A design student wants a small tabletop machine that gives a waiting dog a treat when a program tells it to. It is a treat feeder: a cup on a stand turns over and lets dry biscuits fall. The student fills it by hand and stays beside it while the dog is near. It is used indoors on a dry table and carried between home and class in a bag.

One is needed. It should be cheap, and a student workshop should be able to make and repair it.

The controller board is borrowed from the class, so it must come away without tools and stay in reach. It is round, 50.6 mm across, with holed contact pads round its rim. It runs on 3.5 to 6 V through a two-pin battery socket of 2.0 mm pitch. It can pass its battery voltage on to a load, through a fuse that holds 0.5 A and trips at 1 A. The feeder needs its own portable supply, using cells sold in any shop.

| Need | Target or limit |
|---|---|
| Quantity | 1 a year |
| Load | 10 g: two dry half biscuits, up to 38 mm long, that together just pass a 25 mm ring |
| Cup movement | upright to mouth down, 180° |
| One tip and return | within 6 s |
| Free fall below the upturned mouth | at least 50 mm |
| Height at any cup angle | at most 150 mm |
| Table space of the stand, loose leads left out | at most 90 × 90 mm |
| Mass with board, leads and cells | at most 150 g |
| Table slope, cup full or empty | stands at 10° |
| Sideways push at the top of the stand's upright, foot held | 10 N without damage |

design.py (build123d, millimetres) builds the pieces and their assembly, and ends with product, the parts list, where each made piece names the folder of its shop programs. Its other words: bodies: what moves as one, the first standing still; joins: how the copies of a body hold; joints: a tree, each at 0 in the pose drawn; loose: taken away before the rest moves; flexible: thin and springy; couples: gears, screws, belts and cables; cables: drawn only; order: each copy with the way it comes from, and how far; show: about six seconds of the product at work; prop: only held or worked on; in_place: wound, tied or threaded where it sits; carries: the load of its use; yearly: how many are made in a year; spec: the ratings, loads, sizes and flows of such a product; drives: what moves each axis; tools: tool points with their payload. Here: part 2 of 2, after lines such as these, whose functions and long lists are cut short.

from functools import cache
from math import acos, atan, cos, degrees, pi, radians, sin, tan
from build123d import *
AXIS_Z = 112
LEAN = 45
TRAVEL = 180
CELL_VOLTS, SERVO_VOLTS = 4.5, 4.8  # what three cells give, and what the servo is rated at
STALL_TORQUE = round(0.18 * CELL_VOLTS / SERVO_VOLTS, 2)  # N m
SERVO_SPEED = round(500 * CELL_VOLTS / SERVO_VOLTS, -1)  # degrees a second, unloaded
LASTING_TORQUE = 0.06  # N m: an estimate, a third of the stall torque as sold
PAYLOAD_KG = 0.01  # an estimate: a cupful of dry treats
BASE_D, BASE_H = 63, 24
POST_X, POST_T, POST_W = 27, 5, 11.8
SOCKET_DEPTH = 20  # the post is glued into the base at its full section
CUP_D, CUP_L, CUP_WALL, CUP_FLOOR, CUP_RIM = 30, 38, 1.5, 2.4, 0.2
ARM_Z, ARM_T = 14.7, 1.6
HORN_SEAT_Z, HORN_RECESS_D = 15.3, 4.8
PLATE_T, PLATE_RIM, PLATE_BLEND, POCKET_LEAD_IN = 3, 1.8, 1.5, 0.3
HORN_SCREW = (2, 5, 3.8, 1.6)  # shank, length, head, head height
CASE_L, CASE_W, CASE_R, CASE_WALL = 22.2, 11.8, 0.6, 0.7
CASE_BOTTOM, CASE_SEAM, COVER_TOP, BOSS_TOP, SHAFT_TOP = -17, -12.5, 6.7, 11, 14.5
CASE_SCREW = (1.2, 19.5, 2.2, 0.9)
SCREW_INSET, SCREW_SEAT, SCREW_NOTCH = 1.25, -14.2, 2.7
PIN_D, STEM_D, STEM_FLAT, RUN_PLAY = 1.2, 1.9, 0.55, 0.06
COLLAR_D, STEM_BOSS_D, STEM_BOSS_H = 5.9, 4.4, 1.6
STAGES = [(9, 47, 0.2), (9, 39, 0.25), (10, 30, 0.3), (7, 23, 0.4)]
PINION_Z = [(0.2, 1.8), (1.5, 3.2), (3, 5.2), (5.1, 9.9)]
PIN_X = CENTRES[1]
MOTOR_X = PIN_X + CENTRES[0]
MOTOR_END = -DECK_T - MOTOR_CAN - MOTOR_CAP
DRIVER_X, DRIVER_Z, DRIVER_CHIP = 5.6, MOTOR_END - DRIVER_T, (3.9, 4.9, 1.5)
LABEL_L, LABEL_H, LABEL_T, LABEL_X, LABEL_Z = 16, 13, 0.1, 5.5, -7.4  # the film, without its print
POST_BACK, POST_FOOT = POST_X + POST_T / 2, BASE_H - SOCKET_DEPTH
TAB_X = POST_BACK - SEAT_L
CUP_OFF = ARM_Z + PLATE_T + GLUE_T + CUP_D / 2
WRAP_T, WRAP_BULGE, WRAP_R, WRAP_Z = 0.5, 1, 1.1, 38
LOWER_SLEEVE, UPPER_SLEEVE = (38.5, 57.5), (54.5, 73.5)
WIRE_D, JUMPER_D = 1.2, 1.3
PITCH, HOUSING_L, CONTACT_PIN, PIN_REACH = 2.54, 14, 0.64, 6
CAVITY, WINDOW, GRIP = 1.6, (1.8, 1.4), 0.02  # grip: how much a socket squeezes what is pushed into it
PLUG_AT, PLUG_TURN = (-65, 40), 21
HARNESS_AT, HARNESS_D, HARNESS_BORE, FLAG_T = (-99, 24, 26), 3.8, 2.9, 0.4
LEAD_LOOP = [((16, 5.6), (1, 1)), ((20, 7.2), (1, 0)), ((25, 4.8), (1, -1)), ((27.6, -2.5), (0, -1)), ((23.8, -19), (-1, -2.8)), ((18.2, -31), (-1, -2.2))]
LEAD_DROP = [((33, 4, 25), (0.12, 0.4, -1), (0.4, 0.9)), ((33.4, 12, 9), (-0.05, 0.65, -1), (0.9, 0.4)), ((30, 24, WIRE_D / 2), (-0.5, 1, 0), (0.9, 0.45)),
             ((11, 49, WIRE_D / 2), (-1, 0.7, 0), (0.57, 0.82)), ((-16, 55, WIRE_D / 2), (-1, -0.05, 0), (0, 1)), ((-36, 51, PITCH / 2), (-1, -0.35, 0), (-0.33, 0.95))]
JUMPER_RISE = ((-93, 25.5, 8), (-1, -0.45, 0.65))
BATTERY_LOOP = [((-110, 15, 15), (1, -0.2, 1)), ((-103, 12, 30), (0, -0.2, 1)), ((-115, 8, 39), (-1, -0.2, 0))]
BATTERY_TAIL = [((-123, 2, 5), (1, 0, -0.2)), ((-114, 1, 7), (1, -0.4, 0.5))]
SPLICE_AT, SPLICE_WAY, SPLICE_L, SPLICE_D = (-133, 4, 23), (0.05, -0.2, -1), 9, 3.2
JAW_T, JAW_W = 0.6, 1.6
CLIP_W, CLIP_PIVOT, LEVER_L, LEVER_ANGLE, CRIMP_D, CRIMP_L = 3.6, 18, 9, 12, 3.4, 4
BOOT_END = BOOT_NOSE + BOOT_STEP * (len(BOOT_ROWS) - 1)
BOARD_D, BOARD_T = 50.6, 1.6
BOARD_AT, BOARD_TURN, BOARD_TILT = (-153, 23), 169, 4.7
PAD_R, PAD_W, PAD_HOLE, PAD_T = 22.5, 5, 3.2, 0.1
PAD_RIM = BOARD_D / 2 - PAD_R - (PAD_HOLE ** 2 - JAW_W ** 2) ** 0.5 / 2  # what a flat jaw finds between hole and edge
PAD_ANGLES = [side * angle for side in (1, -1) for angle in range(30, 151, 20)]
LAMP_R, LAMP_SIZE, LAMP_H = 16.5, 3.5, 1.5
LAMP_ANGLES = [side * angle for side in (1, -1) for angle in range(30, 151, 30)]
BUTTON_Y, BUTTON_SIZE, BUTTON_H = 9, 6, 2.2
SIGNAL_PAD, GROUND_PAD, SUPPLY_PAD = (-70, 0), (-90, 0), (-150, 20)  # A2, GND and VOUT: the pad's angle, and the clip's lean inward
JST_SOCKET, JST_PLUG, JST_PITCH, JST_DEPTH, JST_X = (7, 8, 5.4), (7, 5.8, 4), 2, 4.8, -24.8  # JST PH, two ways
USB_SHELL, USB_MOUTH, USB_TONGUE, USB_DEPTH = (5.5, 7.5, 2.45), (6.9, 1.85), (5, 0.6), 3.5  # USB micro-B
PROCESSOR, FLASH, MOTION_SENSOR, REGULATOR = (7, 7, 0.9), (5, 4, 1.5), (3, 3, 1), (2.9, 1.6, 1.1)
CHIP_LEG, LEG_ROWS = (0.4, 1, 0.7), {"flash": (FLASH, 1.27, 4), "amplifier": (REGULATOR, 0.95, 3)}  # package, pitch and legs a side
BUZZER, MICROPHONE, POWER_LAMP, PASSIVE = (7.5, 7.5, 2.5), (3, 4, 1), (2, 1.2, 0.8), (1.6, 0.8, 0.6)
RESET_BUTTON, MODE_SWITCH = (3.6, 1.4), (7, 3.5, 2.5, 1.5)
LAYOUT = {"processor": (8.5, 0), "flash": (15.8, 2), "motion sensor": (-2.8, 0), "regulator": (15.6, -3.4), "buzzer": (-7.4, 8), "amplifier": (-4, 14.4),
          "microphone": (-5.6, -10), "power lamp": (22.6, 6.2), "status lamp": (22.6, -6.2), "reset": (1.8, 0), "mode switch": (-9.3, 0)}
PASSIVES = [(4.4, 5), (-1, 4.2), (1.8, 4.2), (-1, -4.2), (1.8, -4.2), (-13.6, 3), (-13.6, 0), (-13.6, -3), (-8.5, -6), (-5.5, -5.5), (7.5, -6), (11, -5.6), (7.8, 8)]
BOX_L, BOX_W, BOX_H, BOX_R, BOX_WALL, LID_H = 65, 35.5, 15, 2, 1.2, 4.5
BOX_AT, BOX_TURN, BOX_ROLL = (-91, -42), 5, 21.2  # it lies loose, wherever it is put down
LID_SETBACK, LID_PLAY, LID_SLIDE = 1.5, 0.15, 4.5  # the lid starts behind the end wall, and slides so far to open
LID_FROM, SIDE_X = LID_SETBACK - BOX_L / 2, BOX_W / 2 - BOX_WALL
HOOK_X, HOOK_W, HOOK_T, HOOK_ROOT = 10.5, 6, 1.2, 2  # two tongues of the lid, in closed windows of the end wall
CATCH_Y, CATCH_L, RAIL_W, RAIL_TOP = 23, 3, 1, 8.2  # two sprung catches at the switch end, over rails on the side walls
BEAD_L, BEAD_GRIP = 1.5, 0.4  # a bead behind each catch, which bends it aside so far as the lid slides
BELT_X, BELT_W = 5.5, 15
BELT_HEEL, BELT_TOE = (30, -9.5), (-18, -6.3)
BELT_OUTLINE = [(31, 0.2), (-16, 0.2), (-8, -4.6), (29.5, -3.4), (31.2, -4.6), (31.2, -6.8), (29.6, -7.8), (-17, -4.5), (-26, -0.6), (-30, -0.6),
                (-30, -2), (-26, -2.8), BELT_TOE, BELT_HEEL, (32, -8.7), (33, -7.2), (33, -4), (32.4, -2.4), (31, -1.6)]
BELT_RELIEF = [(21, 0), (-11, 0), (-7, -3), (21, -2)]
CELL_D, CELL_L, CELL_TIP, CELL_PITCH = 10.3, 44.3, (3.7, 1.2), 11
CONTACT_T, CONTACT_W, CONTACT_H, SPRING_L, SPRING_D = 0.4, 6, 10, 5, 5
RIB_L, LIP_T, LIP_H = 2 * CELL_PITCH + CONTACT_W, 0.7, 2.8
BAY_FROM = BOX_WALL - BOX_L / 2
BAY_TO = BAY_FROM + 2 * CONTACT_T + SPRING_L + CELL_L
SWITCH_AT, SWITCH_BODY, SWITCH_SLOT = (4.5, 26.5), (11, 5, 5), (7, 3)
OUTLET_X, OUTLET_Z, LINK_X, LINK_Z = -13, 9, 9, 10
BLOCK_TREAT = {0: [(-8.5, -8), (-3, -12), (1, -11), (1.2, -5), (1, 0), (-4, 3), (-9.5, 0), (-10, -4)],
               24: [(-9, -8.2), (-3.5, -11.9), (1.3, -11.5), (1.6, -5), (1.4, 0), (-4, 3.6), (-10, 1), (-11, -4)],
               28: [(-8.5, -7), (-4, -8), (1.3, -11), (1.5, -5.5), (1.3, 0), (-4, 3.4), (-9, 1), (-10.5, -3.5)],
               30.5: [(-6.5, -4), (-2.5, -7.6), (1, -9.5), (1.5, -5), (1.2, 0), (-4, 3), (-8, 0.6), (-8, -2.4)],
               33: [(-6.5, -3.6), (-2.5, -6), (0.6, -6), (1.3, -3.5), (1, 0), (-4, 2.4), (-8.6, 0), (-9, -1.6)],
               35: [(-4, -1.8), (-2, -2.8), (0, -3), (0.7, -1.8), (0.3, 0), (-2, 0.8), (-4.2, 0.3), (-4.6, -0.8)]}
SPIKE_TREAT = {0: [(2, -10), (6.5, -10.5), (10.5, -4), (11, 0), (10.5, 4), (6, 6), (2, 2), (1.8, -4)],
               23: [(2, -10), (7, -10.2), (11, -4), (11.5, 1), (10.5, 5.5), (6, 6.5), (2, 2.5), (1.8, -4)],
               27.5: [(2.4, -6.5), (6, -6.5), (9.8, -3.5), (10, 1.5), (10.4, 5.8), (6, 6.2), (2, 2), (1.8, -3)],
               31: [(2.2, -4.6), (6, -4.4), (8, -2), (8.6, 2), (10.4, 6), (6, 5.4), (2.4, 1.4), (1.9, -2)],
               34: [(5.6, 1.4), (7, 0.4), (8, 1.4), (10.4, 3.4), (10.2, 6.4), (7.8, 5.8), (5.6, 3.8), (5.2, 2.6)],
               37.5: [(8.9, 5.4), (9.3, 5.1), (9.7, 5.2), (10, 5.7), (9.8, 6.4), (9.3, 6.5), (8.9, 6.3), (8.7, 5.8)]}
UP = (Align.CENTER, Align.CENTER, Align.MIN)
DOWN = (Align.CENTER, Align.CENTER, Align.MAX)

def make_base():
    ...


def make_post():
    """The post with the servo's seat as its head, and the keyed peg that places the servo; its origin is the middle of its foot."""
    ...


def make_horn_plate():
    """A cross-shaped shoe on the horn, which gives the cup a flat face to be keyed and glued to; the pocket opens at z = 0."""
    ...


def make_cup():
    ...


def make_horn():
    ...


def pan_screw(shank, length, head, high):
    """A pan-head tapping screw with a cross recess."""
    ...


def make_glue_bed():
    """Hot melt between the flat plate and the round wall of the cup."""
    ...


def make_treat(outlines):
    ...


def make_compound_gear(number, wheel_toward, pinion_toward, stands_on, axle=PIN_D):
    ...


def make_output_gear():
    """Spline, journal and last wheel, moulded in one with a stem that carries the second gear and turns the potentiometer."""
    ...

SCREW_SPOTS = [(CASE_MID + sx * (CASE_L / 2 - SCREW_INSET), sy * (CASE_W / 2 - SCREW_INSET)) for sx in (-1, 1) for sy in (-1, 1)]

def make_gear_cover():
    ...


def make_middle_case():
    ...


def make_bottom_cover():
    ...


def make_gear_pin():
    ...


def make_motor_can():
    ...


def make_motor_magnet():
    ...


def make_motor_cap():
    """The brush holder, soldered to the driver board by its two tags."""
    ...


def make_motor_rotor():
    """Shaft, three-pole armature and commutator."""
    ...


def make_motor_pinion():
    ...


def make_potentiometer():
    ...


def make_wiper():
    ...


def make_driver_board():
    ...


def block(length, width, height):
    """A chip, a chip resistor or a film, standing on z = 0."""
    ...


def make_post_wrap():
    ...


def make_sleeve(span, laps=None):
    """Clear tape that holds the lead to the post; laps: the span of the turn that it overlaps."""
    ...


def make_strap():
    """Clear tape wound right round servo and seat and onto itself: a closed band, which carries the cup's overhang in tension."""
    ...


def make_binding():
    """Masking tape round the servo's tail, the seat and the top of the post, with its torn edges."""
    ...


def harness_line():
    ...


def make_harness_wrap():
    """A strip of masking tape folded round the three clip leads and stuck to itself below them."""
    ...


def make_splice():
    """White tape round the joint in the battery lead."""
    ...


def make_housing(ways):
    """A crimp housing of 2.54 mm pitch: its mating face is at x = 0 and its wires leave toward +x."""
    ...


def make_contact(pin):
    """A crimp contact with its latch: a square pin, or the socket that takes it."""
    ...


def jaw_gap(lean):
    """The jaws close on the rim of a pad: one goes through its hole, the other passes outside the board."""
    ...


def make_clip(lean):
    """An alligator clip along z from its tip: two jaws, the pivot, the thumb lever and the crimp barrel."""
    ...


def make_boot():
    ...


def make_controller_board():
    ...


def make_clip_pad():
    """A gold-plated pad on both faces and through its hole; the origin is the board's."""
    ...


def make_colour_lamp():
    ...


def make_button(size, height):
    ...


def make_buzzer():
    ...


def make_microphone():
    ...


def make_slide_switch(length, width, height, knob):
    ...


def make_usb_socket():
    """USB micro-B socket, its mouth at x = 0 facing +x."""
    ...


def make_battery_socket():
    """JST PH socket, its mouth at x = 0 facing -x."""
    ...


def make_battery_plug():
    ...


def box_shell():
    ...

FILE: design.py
def make_battery_box():
    with BuildPart() as box:
        add(box_shell())
        with Locations((0, LID_SETBACK)):
            Box(BOX_W, BOX_L, LID_H, align=UP, mode=Mode.SUBTRACT)
        with Locations((0, BAY_TO + BOX_WALL / 2, BOX_H - BOX_WALL)):  # wall between the cells and the switch
            Box(RIB_L, BOX_WALL, BOX_H - 3 * BOX_WALL, align=DOWN)
        with Locations((0, (BAY_FROM + BAY_TO) / 2, BOX_H - BOX_WALL)), GridLocations(0, CELL_L / 2, 1, 2):  # cradles
            Box(RIB_L, BOX_WALL, BOX_H / 3, align=DOWN)
        with Locations((0, (BAY_FROM + BAY_TO) / 2, BOX_H / 2)), GridLocations(CELL_PITCH, 0, 3, 1):
            Cylinder(CELL_D / 2 + 0.1, CELL_L, rotation=(90, 0, 0), mode=Mode.SUBTRACT)
        for y, way in ((BAY_FROM, 1), (BAY_TO, -1)):  # slots that the contacts are pushed into, at the ends of the bay
            with Locations((0, y + way * (CONTACT_T + LIP_T) / 2, BOX_H - BOX_WALL)):
                Box(RIB_L + 2 * LIP_T, CONTACT_T + LIP_T, LIP_H, align=DOWN)
            for x, width in ((way * CELL_PITCH / 2, CELL_PITCH + CONTACT_W), (-way * CELL_PITCH, CONTACT_W)):
                with Locations((x, y + way * (CONTACT_T - GRIP) / 2, BOX_H / 2)):
                    Box(width - GRIP, CONTACT_T - GRIP, CONTACT_H, mode=Mode.SUBTRACT)
        with Locations((0, BAY_FROM, BOX_WALL + HOOK_T / 2)), GridLocations(2 * HOOK_X, 0, 2, 1):  # windows, with a sill under each tongue
            Box(HOOK_W + 2 * LID_PLAY, 3 * BOX_WALL, HOOK_T + 2 * LID_PLAY, mode=Mode.SUBTRACT)
        with Locations((0, CATCH_Y + CATCH_L / 2, RAIL_TOP)), GridLocations(2 * SIDE_X - RAIL_W, 0, 2, 1):  # rails
            Box(RAIL_W, CATCH_L, BOX_WALL, align=DOWN)
        with BuildSketch(Plane.XY.offset(RAIL_TOP)):  # beads, sloped both ways so that a thumb opens and shuts the lid
            foot = CATCH_Y + CATCH_L
            Polygon((SIDE_X, foot), (SIDE_X, foot + BEAD_L), (SIDE_X - LID_PLAY - BEAD_GRIP, foot + BEAD_L / 2), align=None)
            mirror(about=Plane.YZ)
        extrude(amount=BOX_WALL + LID_PLAY)
        with Locations((LINK_X, BAY_TO, LINK_Z)):  # way for the wire from the last cell to the switch
            Cylinder(WIRE_D / 2 + 0.2, 3 * BOX_WALL, rotation=(90, 0, 0), mode=Mode.SUBTRACT)
        with Locations((*SWITCH_AT, BOX_H)):
            Box(*SWITCH_SLOT, BOX_WALL, align=DOWN, mode=Mode.SUBTRACT)
        with BuildSketch(Plane.XZ.offset(-BOX_L / 2)), Locations((OUTLET_X, OUTLET_Z)):
            SlotCenterToCenter(WIRE_D, WIRE_D + 0.3, rotation=90)
        extrude(amount=BOX_WALL, mode=Mode.SUBTRACT)
    return box.part


def make_battery_lid():
    """It slides shut toward -y: the tongues enter their windows, and the catches run onto their rails and click past the beads."""
    with BuildPart() as lid:
        add(box_shell())
        with Locations((0, LID_SETBACK)):
            Box(BOX_W, BOX_L, LID_H, align=UP, mode=Mode.INTERSECT)
        with Locations((0, LID_FROM + HOOK_ROOT, BOX_WALL)), GridLocations(2 * HOOK_X, 0, 2, 1):  # tongues
            Box(HOOK_W, HOOK_ROOT + LID_SETBACK - LID_PLAY, HOOK_T, align=(Align.CENTER, Align.MAX, Align.MIN))
        chamfer(lid.edges().group_by(Axis.Y)[0].filter_by(Axis.X), POCKET_LEAD_IN)
        tip, stem, lip = SIDE_X - LID_PLAY, SIDE_X - RAIL_W - LID_PLAY, RAIL_TOP + LID_PLAY
        with BuildSketch(Plane.XZ.offset(-CATCH_Y)):  # catches
            Polygon((stem - BOX_WALL, BOX_WALL), (stem, BOX_WALL), (stem, lip), (tip, lip), (tip, lip + BOX_WALL), (stem - BOX_WALL, lip + BOX_WALL), align=None)
            mirror(about=Plane.YZ)
        extrude(amount=-CATCH_L)
        with BuildSketch(Plane.YZ.offset(BELT_X)):  # belt clip: a back on the lid, a loop at the heel and a sprung arm
            Polygon(*BELT_OUTLINE, align=None)
            Polygon(*BELT_RELIEF, align=None, mode=Mode.SUBTRACT)
        extrude(amount=BELT_W / 2, both=True)
    return lid.part


def make_cell():
    tip_d, tip_l = CELL_TIP
    with BuildPart() as cell:
        Cylinder(CELL_D / 2, CELL_L - tip_l, align=UP)
        chamfer(cell.edges().filter_by(GeomType.CIRCLE), 0.4)
        Cylinder(tip_d / 2, CELL_L, align=UP)
    return cell.part


def make_cell_spring():
    with BuildPart() as spring:  # a conical coil, squeezed to this length by its cell and drawn as a shell
        Cone(SPRING_D / 2, SPRING_D / 3, SPRING_L, align=UP)
        Cone(SPRING_D / 2 - 0.5, SPRING_D / 3 - 0.5, SPRING_L, align=UP, mode=Mode.SUBTRACT)
    return spring.part


# ======== Places

SERVO = Plane((TAB_X, 0, AXIS_Z), x_dir=(0, 0, -1), z_dir=(-1, 0, 0)).location
MOTOR = SERVO * Pos(MOTOR_X, 0)
PIN = SERVO * Pos(PIN_X, 0)
LABEL = SERVO * Pos(LABEL_X, CASE_W / 2, LABEL_Z) * Rot(-90, 0, 0)
OUTPUT = SERVO * Rot(0, 0, -LEAN)
CUP = Pos(TAB_X - CUP_OFF, 0, AXIS_Z) * Rot(LEAN, 0, 0) * Pos(0, 0, -CUP_L / 2)
PLUG = Pos(*PLUG_AT, PITCH / 2) * Rot(0, 0, PLUG_TURN)
WAYS = (-1, 0, 1)  # pulse, supply, ground
PINS = [PLUG * Pos(0, way * PITCH) * Rot(0, 0, 180) * Rot(-90, 0, 0) for way in WAYS]
HARNESS = Pos(*HARNESS_AT)
SPLICE = Plane(SPLICE_AT, z_dir=SPLICE_WAY).location

# The clips' jaws reach down to the table and prop up the controller's supply side.
BOARD = (Pos(*BOARD_AT, BOARD_D / 2 * sin(radians(BOARD_TILT)) + PAD_T) * Rot(0, 0, BOARD_TURN + SUPPLY_PAD[0])
         * Rot(0, -BOARD_TILT, 0) * Rot(0, 0, -SUPPLY_PAD[0]))
PARTS = BOARD * Pos(0, 0, BOARD_T)
JST = PARTS * Pos(JST_X, 0)
LEGS = [(name, (k - (count - 1) / 2) * pitch, side * (package[1] + CHIP_LEG[1]) / 2)
        for name, (package, pitch, count) in LEG_ROWS.items() for side in (1, -1) for k in range(count)]

# The battery box rests on one corner and on the edge of its belt clip.
BOX_PITCH = degrees(atan((BELT_TOE[1] - BELT_HEEL[1]) / (BELT_HEEL[0] - BELT_TOE[0])))
BOX_LIE = Rot(0, 0, BOX_TURN) * Rot(0, -BOX_ROLL, 0) * Rot(BOX_PITCH, 0, 0)
BOX = Pos(*BOX_AT, -(BOX_LIE * Pos(BELT_X - BELT_W / 2, *BELT_HEEL)).position.Z) * BOX_LIE


def clip_place(pad, lean):
    """A clip across the rim of its pad, pushed on until its tip meets the table."""
    grip = BOARD * Rot(0, 0, pad) * Pos(BOARD_D / 2 - PAD_RIM / 2, 0, BOARD_T / 2) * Rot(0, -lean, 0)
    tip = min((grip * Pos(x * (jaw_gap(lean) / 2 + JAW_T), y * JAW_W / 4)).position.Z for x in (-1, 1) for y in (-1, 1))
    return grip * Pos(0, 0, -tip / Plane(grip).z_dir.Z)


CLIPS = [clip_place(*pad) for pad in (SIGNAL_PAD, SUPPLY_PAD, GROUND_PAD)]


def bay_place(way, far):
    """The face of the contact at one end of a cell's bay, with z pointing along the bay."""
    return BOX * Pos(way * CELL_PITCH, BAY_TO - CONTACT_T if far else BAY_FROM + CONTACT_T, BOX_H / 2) * Rot(90 if far else -90, 0, 0)


MINUS_ENDS = [bay_place(way, far=way == 0) for way in WAYS]
UNDER = Pos(0, 0, -CONTACT_T)


# ======== Cables

def at(place, point, way):
    """A point of a cable and its direction there, given in the frame of a piece."""
    start = (place * Pos(*point)).position
    return start, (place * Pos(*Vector(point) + Vector(way))).position - start


def cable(d, colour, stations):
    return {"d": d, "finish": f"{colour} plastic",
            "through": [["stand", [round(v, 2) for v in Vector(point)], [round(v, 3) for v in Vector(way).normalized()]] for point, way in stations]}


def servo_lead(way):
    """One core of the flat lead: from the driver board in a loop to the post, down it, and round behind the base."""
    side, down = way * WIRE_D, POST_BACK + WRAP_T + WIRE_D / 2 + 0.05
    return [((TAB_X - DRIVER_Z + WIRE_D / 2, side, AXIS_Z + 1), (0, 0, 1)),
            *[((TAB_X + x, side, AXIS_Z + z), (dx, 0, dz)) for (x, z), (dx, dz) in LEAD_LOOP],
            ((down, side, UPPER_SLEEVE[1] - 0.5), (0, 0, -1)), ((down, side, LOWER_SLEEVE[0]), (0, 0, -1)),
            *[(Vector(point) + Vector(across) * side, toward) for point, toward, across in LEAD_DROP],
            at(PLUG, (HOUSING_L, way * PITCH, 0), (-1, 0, 0)), at(PLUG, (HOUSING_L - 3, way * PITCH, 0), (-1, 0, 0))]


def clip_lead(way):
    """A jumper from its pin, through the harness wrap, and over to its clip."""
    line, pin, clip = harness_line(), PINS[way + 1], CLIPS[way + 1]
    across = Vector(JUMPER_D * 0.6, 0).rotate(Axis.Z, 120 * way)
    inside = [at(HARNESS * Plane(line @ t, x_dir=(0, 1, 0), z_dir=line % t).location, (across.Y, across.X, 0), (0, 0, 1)) for t in (0, 0.2, 0.4, 0.55, 0.7, 0.85, 1)]
    end, top = inside[-1][0], at(clip, (0, 0, BOOT_END + 5), (0, 0, -1))
    crown = (Vector(min(end.X - 14, top[0].X - 2), (end.Y + top[0].Y) / 2, end.Z - 6), (-0.2, (top[0].Y - end.Y) / 12, -1))
    return [at(pin, (HOUSING_L - 3, 0, 0), (1, 0, 0)), at(pin, (HOUSING_L, 0, 0), (1, 0, 0)), (Vector(JUMPER_RISE[0]) + Vector(0, way * JUMPER_D), JUMPER_RISE[1]),
            *inside, crown, top, at(clip, (0, 0, BOOT_END - CRIMP_L / 2), (0, 0, -1))]


def battery_lead(way):
    """One core of the twin lead, from the plug in a loop to the outlet of the box."""
    plug = [at(JST, (x, way * JST_PITCH / 2, JST_SOCKET[2] / 2), (-1, 0, 0)) for x in (JST_DEPTH - JST_PLUG[0] + 2, JST_DEPTH - JST_PLUG[0] - 1)]
    outlet = [at(BOX, (OUTLET_X, y, OUTLET_Z - way * WIRE_D / 2), (0, -1, 0)) for y in (BOX_L / 2 + 2, BOX_L / 2 - BOX_WALL)]
    corner_x, corner_z = BOX_WALL + WIRE_D - BOX_W / 2, BOX_H - BOX_WALL - WIRE_D
    to_switch = [((x, SWITCH_AT[1] - 1.5 * WIRE_D, LINK_Z), (1, 0, 0)) for x in (OUTLET_X + 6.5, SWITCH_AT[0] - SWITCH_BODY[0] / 2)]
    to_minus = [((corner_x, BAY_TO, corner_z), (0, -1, 0)), ((corner_x, BAY_FROM + 8, corner_z), (0, -1, 0)), ((OUTLET_X, BAY_FROM + CONTACT_T, LINK_Z), (0.2, -1, -0.2))]
    middle = [*BATTERY_LOOP, *[at(SPLICE, (0, 0, z), (0, 0, 1)) for z in (0, SPLICE_L)], *BATTERY_TAIL]
    outward = [Vector(toward).cross(Vector(0, -1, 0)).normalized() for _, toward in middle]
    return [*plug, *[(Vector(point) + out * way * WIRE_D / 2, toward) for (point, toward), out in zip(middle, outward)], *outlet,
            *[at(BOX, *station) for station in (to_switch if way > 0 else to_minus)]]


def switch_link():
    """From the plus terminal of the last cell to the switch."""
    return [at(BOX, (LINK_X, y, LINK_Z), (0, 1, 0)) for y in (BAY_TO, SWITCH_AT[1] - SWITCH_BODY[1] / 2)]


if __name__ == "__main__":
    case_screw, magnet, pad, lamp = pan_screw(*CASE_SCREW), make_motor_magnet(), make_clip_pad(), make_colour_lamp()
    pin_housing, pin, socket_contact, boot, upright_clip = make_housing(1), make_contact(True), make_contact(False), make_boot(), make_clip(SIGNAL_PAD[1])
    button, passive, leg, cell, spring = make_button(BUTTON_SIZE, BUTTON_H), block(*PASSIVE), block(*CHIP_LEG), make_cell(), make_cell_spring()
    bridge, end_contact = block(CELL_PITCH + CONTACT_W, CONTACT_H, CONTACT_T), block(CONTACT_W, CONTACT_H, CONTACT_T)
    spot = {name: PARTS * Pos(x, y) for name, (x, y) in LAYOUT.items()}
    assembly = Compound(children=[
        Location() * make_base(),  # Base-1
        Pos(POST_X, 0, POST_FOOT) * make_post(),  # Post-1
        CUP * make_cup(),  # Cup-1
        OUTPUT * Pos(0, 0, ARM_Z) * make_horn_plate(),  # Horn plate-1
        OUTPUT * Pos(0, 0, ARM_Z + PLATE_T) * make_glue_bed(),  # Glue bed-1
        OUTPUT * make_horn(),  # Horn-1
        OUTPUT * Pos(0, 0, HORN_SEAT_Z) * pan_screw(*HORN_SCREW),  # Horn screw-1
        CUP * Pos(0, 0, CUP_FLOOR) * make_treat(BLOCK_TREAT),  # Blunt treat-1
        CUP * Pos(0, 0, CUP_FLOOR) * make_treat(SPIKE_TREAT),  # Pointed treat-1
        SERVO * make_gear_cover(),  # Servo gear cover-1
        SERVO * make_middle_case(),  # Servo case-1
        SERVO * make_bottom_cover(),  # Servo bottom cover-1
        *[SERVO * Pos(x, y, SCREW_SEAT) * Rot(180, 0, 0) * case_screw for x, y in SCREW_SPOTS],  # Servo case screw
        LABEL * block(LABEL_L, LABEL_H, LABEL_T),  # Servo label-1
        MOTOR * make_motor_can(),  # Motor can-1
        *[MOTOR * Rot(0, 0, angle) * magnet for angle in (0, 180)],  # Motor magnet
        MOTOR * make_motor_cap(),  # Motor cap-1
        MOTOR * make_motor_rotor(),  # Motor rotor-1
        MOTOR * make_motor_pinion(),  # Motor pinion-1
        PIN * make_gear_pin(),  # Gear pin-1
        PIN * make_compound_gear(1, 0, 180, 0),  # First gear-1
        SERVO * make_compound_gear(2, 0, 0, STEM_BOSS_H, STEM_D),  # Second gear-1
        PIN * make_compound_gear(3, 180, 180, PINION_Z[1][1]),  # Third gear-1
        OUTPUT * make_output_gear(),  # Output gear-1
        SERVO * make_potentiometer(),  # Potentiometer-1
        OUTPUT * make_wiper(),  # Potentiometer wiper-1
        SERVO * Pos(DRIVER_X, 0, DRIVER_Z) * make_driver_board(),  # Servo driver board-1
        SERVO * Pos(0, 0, MOTOR_END) * block(*DRIVER_CHIP),  # Servo driver chip-1
        Location() * make_strap(),  # Clear strap-1
        Location() * make_post_wrap(),  # Post wrap-1
        Location() * make_binding(),  # Servo binding-1
        Location() * make_sleeve(UPPER_SLEEVE),  # Upper sleeve-1
        Location() * make_sleeve(LOWER_SLEEVE, laps=UPPER_SLEEVE),  # Lower sleeve-1
        PLUG * make_housing(3),  # Servo socket-1
        *[PLUG * Pos(0, way * PITCH) * socket_contact for way in WAYS],  # Socket contact
        *[place * pin_housing for place in PINS],  # Pin housing
        *[place * pin for place in PINS],  # Lead pin
        HARNESS * make_harness_wrap(),  # Harness wrap-1
        SPLICE * make_splice(),  # Splice tape-1
        *[place * upright_clip for place in CLIPS[::2]],  # Alligator clip
        CLIPS[1] * make_clip(SUPPLY_PAD[1]),  # Supply clip-1
        CLIPS[0] * boot,  # Yellow boot-1
        *[place * boot for place in CLIPS[1:]],  # Red boot
        BOARD * make_controller_board(),  # Controller board-1
        *[BOARD * Rot(0, 0, angle) * pad for angle in PAD_ANGLES],  # Clip pad
        *[PARTS * Rot(0, 0, angle) * Pos(LAMP_R, 0) * lamp for angle in LAMP_ANGLES],  # Colour lamp
        *[PARTS * Pos(0, side * BUTTON_Y) * button for side in (1, -1)],  # Button
        spot["reset"] * make_button(*RESET_BUTTON),  # Reset button-1
        spot["mode switch"] * Rot(0, 0, 90) * make_slide_switch(*MODE_SWITCH),  # Mode switch-1
        spot["buzzer"] * make_buzzer(),  # Buzzer-1
        spot["microphone"] * make_microphone(),  # Microphone-1
        spot["processor"] * block(*PROCESSOR),  # Processor-1
        spot["flash"] * block(*FLASH),  # Flash memory-1
        spot["motion sensor"] * block(*MOTION_SENSOR),  # Motion sensor-1
        spot["regulator"] * block(*REGULATOR),  # Regulator-1
        spot["amplifier"] * block(*REGULATOR),  # Amplifier-1
        *[spot[name] * Pos(x, y) * leg for name, x, y in LEGS],  # Chip leg
        spot["power lamp"] * block(*POWER_LAMP),  # Power lamp-1
        spot["status lamp"] * block(*POWER_LAMP),  # Status lamp-1
        *[PARTS * Pos(x, y) * passive for x, y in PASSIVES],  # Chip passive
        PARTS * Pos(BOARD_D / 2, 0, USB_SHELL[2] / 2) * make_usb_socket(),  # USB socket-1
        JST * make_battery_socket(),  # Battery socket-1
        JST * make_battery_plug(),  # Battery plug-1
        BOX * make_battery_box(),  # Battery box-1
        BOX * make_battery_lid(),  # Battery lid-1
        BOX * Pos(*SWITCH_AT, BOX_H - BOX_WALL - SWITCH_BODY[2]) * make_slide_switch(*SWITCH_BODY, BOX_WALL + 0.3),  # Power switch-1
        *[bay_place(way, far) * UNDER * bridge for way, far in ((0.5, False), (-0.5, True))],  # Cell bridge
        *[bay_place(way, far) * UNDER * end_contact for way, far in ((-1, False), (1, True))],  # Cell terminal
        *[place * spring for place in MINUS_ENDS],  # Cell spring
        *[place * Pos(0, 0, SPRING_L) * cell for place in MINUS_ENDS],  # Cell
    ])


def parts_of(bought, parts):
    """The parts of one bought unit, each with its finish, material and grams."""
    return {name: {"bought": bought, "finish": finish, "material": material, "grams": grams} for name, (finish, material, grams) in parts.items()}


def copies(name, count):
    return [f"{name}-{k + 1}" for k in range(count)]


ORANGE, CLEAR_BLUE, TAPE_BLUE = "#ff7d12 plastic", "#1420b4 translucent plastic", "#2264d8 matt paint"
WHITE, BLACK, CHIP_GREY = "white plastic", "black plastic", "#2a2a2c plastic"
SERVO_PARTS = {
    "Servo gear cover": (CLEAR_BLUE, "PC", 0.9), "Servo case": (CLEAR_BLUE, "PC", 1.1), "Servo bottom cover": (CLEAR_BLUE, "PC", 0.5),
    "Servo case screw": ("nickel", "steel", 0.2), "Servo label": ("#060606 plastic", "PET", 0.03),
    "Motor can": ("zinc steel", "steel", 1.2), "Motor magnet": ("dark grey paint", "ferrite", 0.3), "Motor cap": (BLACK, "PA6", 0.15),
    "Motor rotor": ("copper", "steel", 1.4), "Motor pinion": (WHITE, "acetal (POM)", 0.01), "Gear pin": ("steel", "steel", 0.12),
    "First gear": (WHITE, "acetal (POM)", 0.12), "Second gear": (WHITE, "acetal (POM)", 0.13), "Third gear": (WHITE, "acetal (POM)", 0.21),
    "Output gear": (WHITE, "acetal (POM)", 0.45), "Potentiometer": ("#35c050 plastic", "PA6", 0.55), "Potentiometer wiper": (BLACK, "PA6", 0.1),
    "Servo driver board": ("#0f7a3a plastic", "FR4", 0.4), "Servo driver chip": (BLACK, "epoxy", 0.1)}
CONTROLLER_PARTS = {
    "Controller board": (BLACK, "FR4", 5.6), "Clip pad": ("gold", "copper", 0.03), "Colour lamp": (WHITE, "PA6", 0.04), "Button": ("dark grey plastic", "PA6", 0.2),
    "Reset button": ("steel", "steel", 0.05), "Mode switch": ("steel", "steel", 0.2), "Buzzer": ("#20242e plastic", "PA6", 0.4), "Microphone": ("brass", "brass", 0.05),
    "Processor": (CHIP_GREY, "epoxy", 0.12), "Flash memory": (CHIP_GREY, "epoxy", 0.07), "Motion sensor": (CHIP_GREY, "epoxy", 0.02), "Regulator": (CHIP_GREY, "epoxy", 0.015),
    "Chip passive": ("#c8c0b0 plastic", "ceramic", 0.005), "Power lamp": ("#50ff30 plastic", "epoxy", 0.01),
    "Amplifier": (CHIP_GREY, "epoxy", 0.015), "Chip leg": ("tin", "copper", 0.002), "Status lamp": ("#e8e0d0 plastic", "epoxy", 0.01),
    "USB socket": ("steel", "steel", 0.3), "Battery socket": (BLACK, "PA6", 0.4)}
BOX_PARTS = {
    "Battery box": ("#202226 plastic", "ABS", 7), "Battery lid": ("#202226 plastic", "ABS", 7), "Power switch": (BLACK, "PA6", 0.8),
    "Cell bridge": ("nickel", "steel", 0.4), "Cell terminal": ("nickel", "steel", 0.15), "Cell spring": ("nickel", "steel", 0.15)}
COUNTS = {"Servo case screw": len(SCREW_SPOTS), "Motor magnet": 2, "Clip pad": len(PAD_ANGLES), "Colour lamp": len(LAMP_ANGLES), "Button": 2,
          "Chip passive": len(PASSIVES), "Chip leg": len(LEGS), "Cell bridge": 2, "Cell terminal": 2, "Cell spring": len(WAYS)}


def unit(parts):
    """Every copy of the named parts."""
    return [copy for name in parts for copy in copies(name, COUNTS.get(name, 1))]


def shaft(name, x):
    """A gear's own hinge inside the servo, x below the output."""
    return {"name": name, "type": "hinge", "on": "stand", "moves": name, "at": [TAB_X, 0, AXIS_Z - x], "axis": [1, 0, 0]}


def mesh(stage, follows, drive, between):
    return {"follows": follows, "drive": drive, "ratio": -STAGES[stage][1] / STAGES[stage][0], "between": between}


def heading(place, way):
    """A direction in a piece's frame, as it lies in the product."""
    return list(at(place, (0, 0, 0), way)[1])


MOUTH = [0, -sin(radians(LEAN)), cos(radians(LEAN))]
FROM_CUP = [-1, 0, 0]

DROP = AXIS_Z - BASE_H + CUP_L / 2 - CUP_FLOOR - max(SPIKE_TREAT)  # from the upturned cup down to the base
CLIP_COPIES = [["Alligator clip-1", "Yellow boot-1"], ["Supply clip-1", "Red boot-1"], ["Alligator clip-2", "Red boot-2"]]

product = {
    "name": "Servo-driven treat cup on a stand",
    "yearly": 1,
    "pieces": {
        "Base": {"folder": "base", "material": "PLA", "finish": ORANGE},
        "Post": {"folder": "post", "material": "PLA", "finish": ORANGE},
        "Cup": {"folder": "cup", "material": "PLA", "finish": ORANGE},
        "Horn plate": {"folder": "horn_plate", "material": "PETG", "finish": "#0e8296 plastic"},
        "Glue bed": {"bought": "low-temperature hot-melt glue, EVA resin", "finish": "clear", "material": "EVA", "grams": 0.1},
        "Horn": {"bought": "SG90 cross horn, 20-tooth spline", "finish": WHITE, "material": "PA6", "grams": 0.4},
        "Horn screw": {"bought": "TAPPING 2x5"},  # forms its own thread in the acetal shaft, which keeps it from working loose
        # The printed cup is for dry treats only.
        "Blunt treat": {"bought": "dog biscuit, blunt half", "finish": "#9a6a32 paint", "material": "biscuit", "grams": 4, "prop": True},
        "Pointed treat": {"bought": "dog biscuit, pointed half", "finish": "#8c5c2a paint", "material": "biscuit", "grams": 3, "prop": True},
        **parts_of("Tower Pro SG90 micro servo 4.8 V 0.18 N m", SERVO_PARTS),
        "Clear strap": {"bought": "matt office tape 12.7 mm", "finish": "#b4bce0 clear", "material": "acetate", "grams": 0.1, "flexible": True},
        "Post wrap": {"bought": "blue masking tape 24 mm, two widths", "finish": TAPE_BLUE, "material": "card", "grams": 0.5, "flexible": True},
        "Servo binding": {"bought": "blue masking tape 24 mm, torn ends", "finish": TAPE_BLUE, "material": "card", "grams": 0.3, "flexible": True},
        "Upper sleeve": {"bought": "matt office tape 19 mm, upper turn", "finish": "#7c90c4 translucent plastic", "material": "acetate", "grams": 0.15, "flexible": True},
        "Lower sleeve": {"bought": "matt office tape 19 mm, lower turns", "finish": "#9ca6c8 translucent plastic", "material": "acetate", "grams": 0.25, "flexible": True},
        "Harness wrap": {"bought": "blue masking tape 24 mm, folded", "finish": TAPE_BLUE, "material": "card", "grams": 0.3, "flexible": True},
        "Splice tape": {"bought": "white insulating tape, a 9 mm strip", "finish": WHITE, "material": "PVC", "grams": 0.03, "flexible": True},
        # The socket comes on the servo's lead; pin, wire and booted clip come as one lead; the plug comes on the box's lead.
        # The supply clip is the same item as the other two, opened wider. All are listed as pieces of their own
        **parts_of("three-way servo socket 2.54 mm 3 A", {"Servo socket": (BLACK, "PA6", 0.25), "Socket contact": ("tin", "brass", 0.08)}),
        **parts_of("jumper pin 2.54 mm 3 A", {"Pin housing": (BLACK, "PA6", 0.08), "Lead pin": ("tin", "brass", 0.1)}),
        **parts_of("alligator clip with boot 3 A", {"Alligator clip": ("nickel", "steel", 1.1), "Supply clip": ("nickel", "steel", 1.1),
                                                    "Yellow boot": ("#e8b808 plastic", "PVC", 0.6), "Red boot": ("#e0241c plastic", "PVC", 0.6)}),
        **parts_of("Adafruit Circuit Playground Express controller 3.5 to 6 V", CONTROLLER_PARTS),
        "Battery plug": {"bought": "JST PH two-way plug 2 A", "finish": WHITE, "material": "PA6", "grams": 0.2},
        **parts_of("3 x AAA battery holder 4.5 V with switch and belt clip", BOX_PARTS),
        "Cell": {"bought": "CELL AAA"},
    },
    "bodies": {
        "stand": ["Base-1"],
        "cup": ["Output gear-1", "Potentiometer wiper-1", "Horn-1", "Horn screw-1", "Horn plate-1", "Glue bed-1", "Cup-1"],
        "third gear": ["Third gear-1"], "second gear": ["Second gear-1"], "first gear": ["First gear-1"], "rotor": ["Motor rotor-1", "Motor pinion-1"],
        "treats": ["Blunt treat-1", "Pointed treat-1"],
    },
    "joins": [
        ["Post-1", "Base-1", "glue"], ["Horn plate-1", "Horn-1", "glue"],  # gap-filling cyanoacrylate
        ["Glue bed-1", "Horn plate-1", "glue"], ["Cup-1", "Glue bed-1", "glue"],
        ["Clear strap-1", "Servo case-1", "glue"], ["Clear strap-1", "Post-1", "glue"], ["Post wrap-1", "Post-1", "glue"],
        ["Servo binding-1", "Servo bottom cover-1", "glue"], ["Servo binding-1", "Clear strap-1", "glue"], ["Servo binding-1", "Post wrap-1", "glue"],
        ["Upper sleeve-1", "Post wrap-1", "glue"], ["Lower sleeve-1", "Post wrap-1", "glue"],
        *[[clip, f"Clip pad-{PAD_ANGLES.index(pad) + 1}", "clamp"] for (clip, _), (pad, _) in zip(CLIP_COPIES, (SIGNAL_PAD, SUPPLY_PAD, GROUND_PAD))],
        *[[f"Lead pin-{k}", f"Socket contact-{k}", "press"] for k in (1, 2, 3)], ["Battery plug-1", "Battery socket-1", "press"],
        ["Battery lid-1", "Battery box-1", "snap"],
        # How the box's supplier fixes its switch
        ["Power switch-1", "Battery box-1", "glue"], *[[contact, "Battery box-1", "press"] for contact in unit(["Cell bridge", "Cell terminal"])],
        *[[spring, contact, "weld"] for spring, contact in zip(copies("Cell spring", 3), ("Cell terminal-1", "Cell bridge-2", "Cell bridge-1"))],
    ],
    "joints": [
        {"name": "tilt", "type": "hinge", "on": "stand", "moves": "cup", "at": [TAB_X - BOSS_TOP, 0, AXIS_Z], "axis": [1, 0, 0], "range": [-LEAN, TRAVEL - LEAN]},
        shaft("third gear", PIN_X), shaft("second gear", 0), shaft("first gear", PIN_X), shaft("rotor", MOTOR_X),
        {"name": "treats", "type": "slide", "on": "cup", "moves": "treats", "at": [TAB_X - CUP_OFF, 0, AXIS_Z], "axis": MOUTH, "range": [0, DROP], "loose": True},
    ],
    "couples": [
        mesh(3, "third gear", "tilt", ["Third gear-1", "Output gear-1"]),
        mesh(2, "second gear", "third gear", ["Second gear-1", "Third gear-1"]),
        mesh(1, "first gear", "second gear", ["First gear-1", "Second gear-1"]),
        mesh(0, "rotor", "first gear", ["Motor pinion-1", "First gear-1"]),
    ],
    # A paw that forces the cup round against the servo can strip its plastic teeth: there is no slip clutch.
    "drives": [{"joint": "tilt", "by": ["Motor can-1", "Motor rotor-1"], "rated": LASTING_TORQUE, "peak": STALL_TORQUE, "speed": SERVO_SPEED}],
    "tools": [{"on": "Cup-1", "at": list((CUP * Pos(0, 0, CUP_L)).position), "payload_kg": PAYLOAD_KG}],
    "carries": [{"on": ["Cup-1"], "newtons": 10 * PAYLOAD_KG}],
    # Supply: three AAA cells in series, 4.5 V, through the box's slide switch (the only stop) and the red and black lead to the controller's JST socket.
    # Rail VOUT, 4.5 V, 0.25 A moving and 0.65 A stalled: the controller's resettable fuse (holds 0.5 A, trips at 1 A), pad VOUT, red clip lead, red core,
    # servo driver board. Return: brown core, brown clip lead, pad GND. The clip leads' pins have no key, and are matched to the socket by colour.
    # Rail 3.3 V, 0.05 A: the controller's regulator, for its processor. Pulses of 0.5 to 2.4 ms at 50 Hz: pad A2, blue clip lead, orange core, driver chip.
    # The fuse guards against a short, not a stall. The controller is to send pulses only for the 5 s of one tip and return: without them the driver lets
    # the motor go and the gears' friction holds the balanced cup
    # The motor's tags and the potentiometer's legs are soldered straight to the driver board, whose H-bridge drives the motor. There is no brake and no fan.
    "cables": [
        *[cable(WIRE_D, colour, servo_lead(way)) for way, colour in zip(WAYS, ("#f59a10", "#e0341c", "#5a3428"))],
        *[cable(JUMPER_D, colour, clip_lead(way)) for way, colour in zip(WAYS, ("#2440b0", "#d82430", "#80583a"))],
        *[cable(WIRE_D, colour, battery_lead(way)) for way, colour in ((1, "#e8381c"), (-1, "black"))],
        cable(WIRE_D, "#e8381c", switch_link()),
    ],
    "order": [
        {"put": ["Base-1"]},
        {"put": ["Post-1"], "from": [0, 0, 1], "travel": SOCKET_DEPTH + 5},
        {"put": unit(SERVO_PARTS), "from": FROM_CUP, "travel": 20},  # it comes assembled, slides along the seat onto the peg, and stops on its lower tab
        *[{"put": [tape], "in_place": "wound"} for tape in ("Clear strap-1", "Post wrap-1", "Servo binding-1", "Upper sleeve-1", "Lower sleeve-1")],
        {"put": ["Servo socket-1", *copies("Socket contact", 3)], "from": [0, 0, 1], "travel": 20},
        *[{"put": [f"Pin housing-{k}", f"Lead pin-{k}"], "from": heading(PLUG, (-1, 0, 0)), "travel": 2 * PIN_REACH} for k in (1, 2, 3)],
        {"put": ["Harness wrap-1"], "in_place": "wound"},
        {"put": unit(CONTROLLER_PARTS), "from": [0, 0, 1], "travel": 20},
        *[{"put": pair, "from": heading(place, (0, 0, 1)), "travel": 15} for place, pair in zip(CLIPS, CLIP_COPIES)],
        {"group": "battery", "steps": [
            {"put": [copy for copy in unit(BOX_PARTS) if copy != "Battery lid-1"]},
            {"put": copies("Cell", 3), "from": heading(BOX, (0, 0, -1)), "travel": BOX_H},
            {"put": ["Battery lid-1"], "path": [[LID_SLIDE * v for v in heading(BOX, (0, 1, 0))], [BOX_H * v for v in heading(BOX, (0, 0, -1))]]}]},
        {"put": ["@battery"], "from": [0, 0, 1], "travel": 40},
        {"put": ["Battery plug-1"], "from": heading(JST, (-1, 0, 0)), "travel": 2 * JST_DEPTH},
        {"put": ["Splice tape-1"], "in_place": "wound"},
        # The servo is run to its rest angle and the horn goes on the tooth nearest to upright; the pulse width trims the rest, 9 degrees at most.
        {"group": "shoe", "steps": [{"put": ["Horn plate-1"]}, {"put": ["Horn-1"], "from": [1, 0, 0], "travel": 10}]},
        {"put": ["@shoe"], "from": FROM_CUP, "travel": 10},
        {"put": ["Horn screw-1"], "from": FROM_CUP, "travel": 15},
        {"put": ["Glue bed-1"], "in_place": "poured"},  # from a glue gun; it peels off again with alcohol, to reach the horn screw
        {"put": ["Cup-1"], "from": FROM_CUP, "travel": 20},  # mouth up, keys into their slots, until the shoulders stop on the plate
        *[{"put": [treat], "from": MOUTH, "travel": CUP_L + 5} for treat in ("Pointed treat-1", "Blunt treat-1")],
    ],
    "show": [{"move": {"tilt": -LEAN}, "seconds": 1.4}, {"move": {"tilt": TRAVEL - LEAN}, "seconds": 3.4},
             {"move": {"treats": DROP}, "seconds": 0.6}, {"move": {"treats": DROP}, "seconds": 0.6}],
    "spec": {"grams": 121, "volts": CELL_VOLTS, "watts": 1.1, "loads": [{"joint": "tilt", "newton_metres": LASTING_TORQUE}],
             "work": [{"drive": "tilt", "by": "motor", "out": "tilt", "travel": TRAVEL, "newtons": 10 * PAYLOAD_KG * CUP_L / 2, "rated": 1000 * LASTING_TORQUE}]},
}
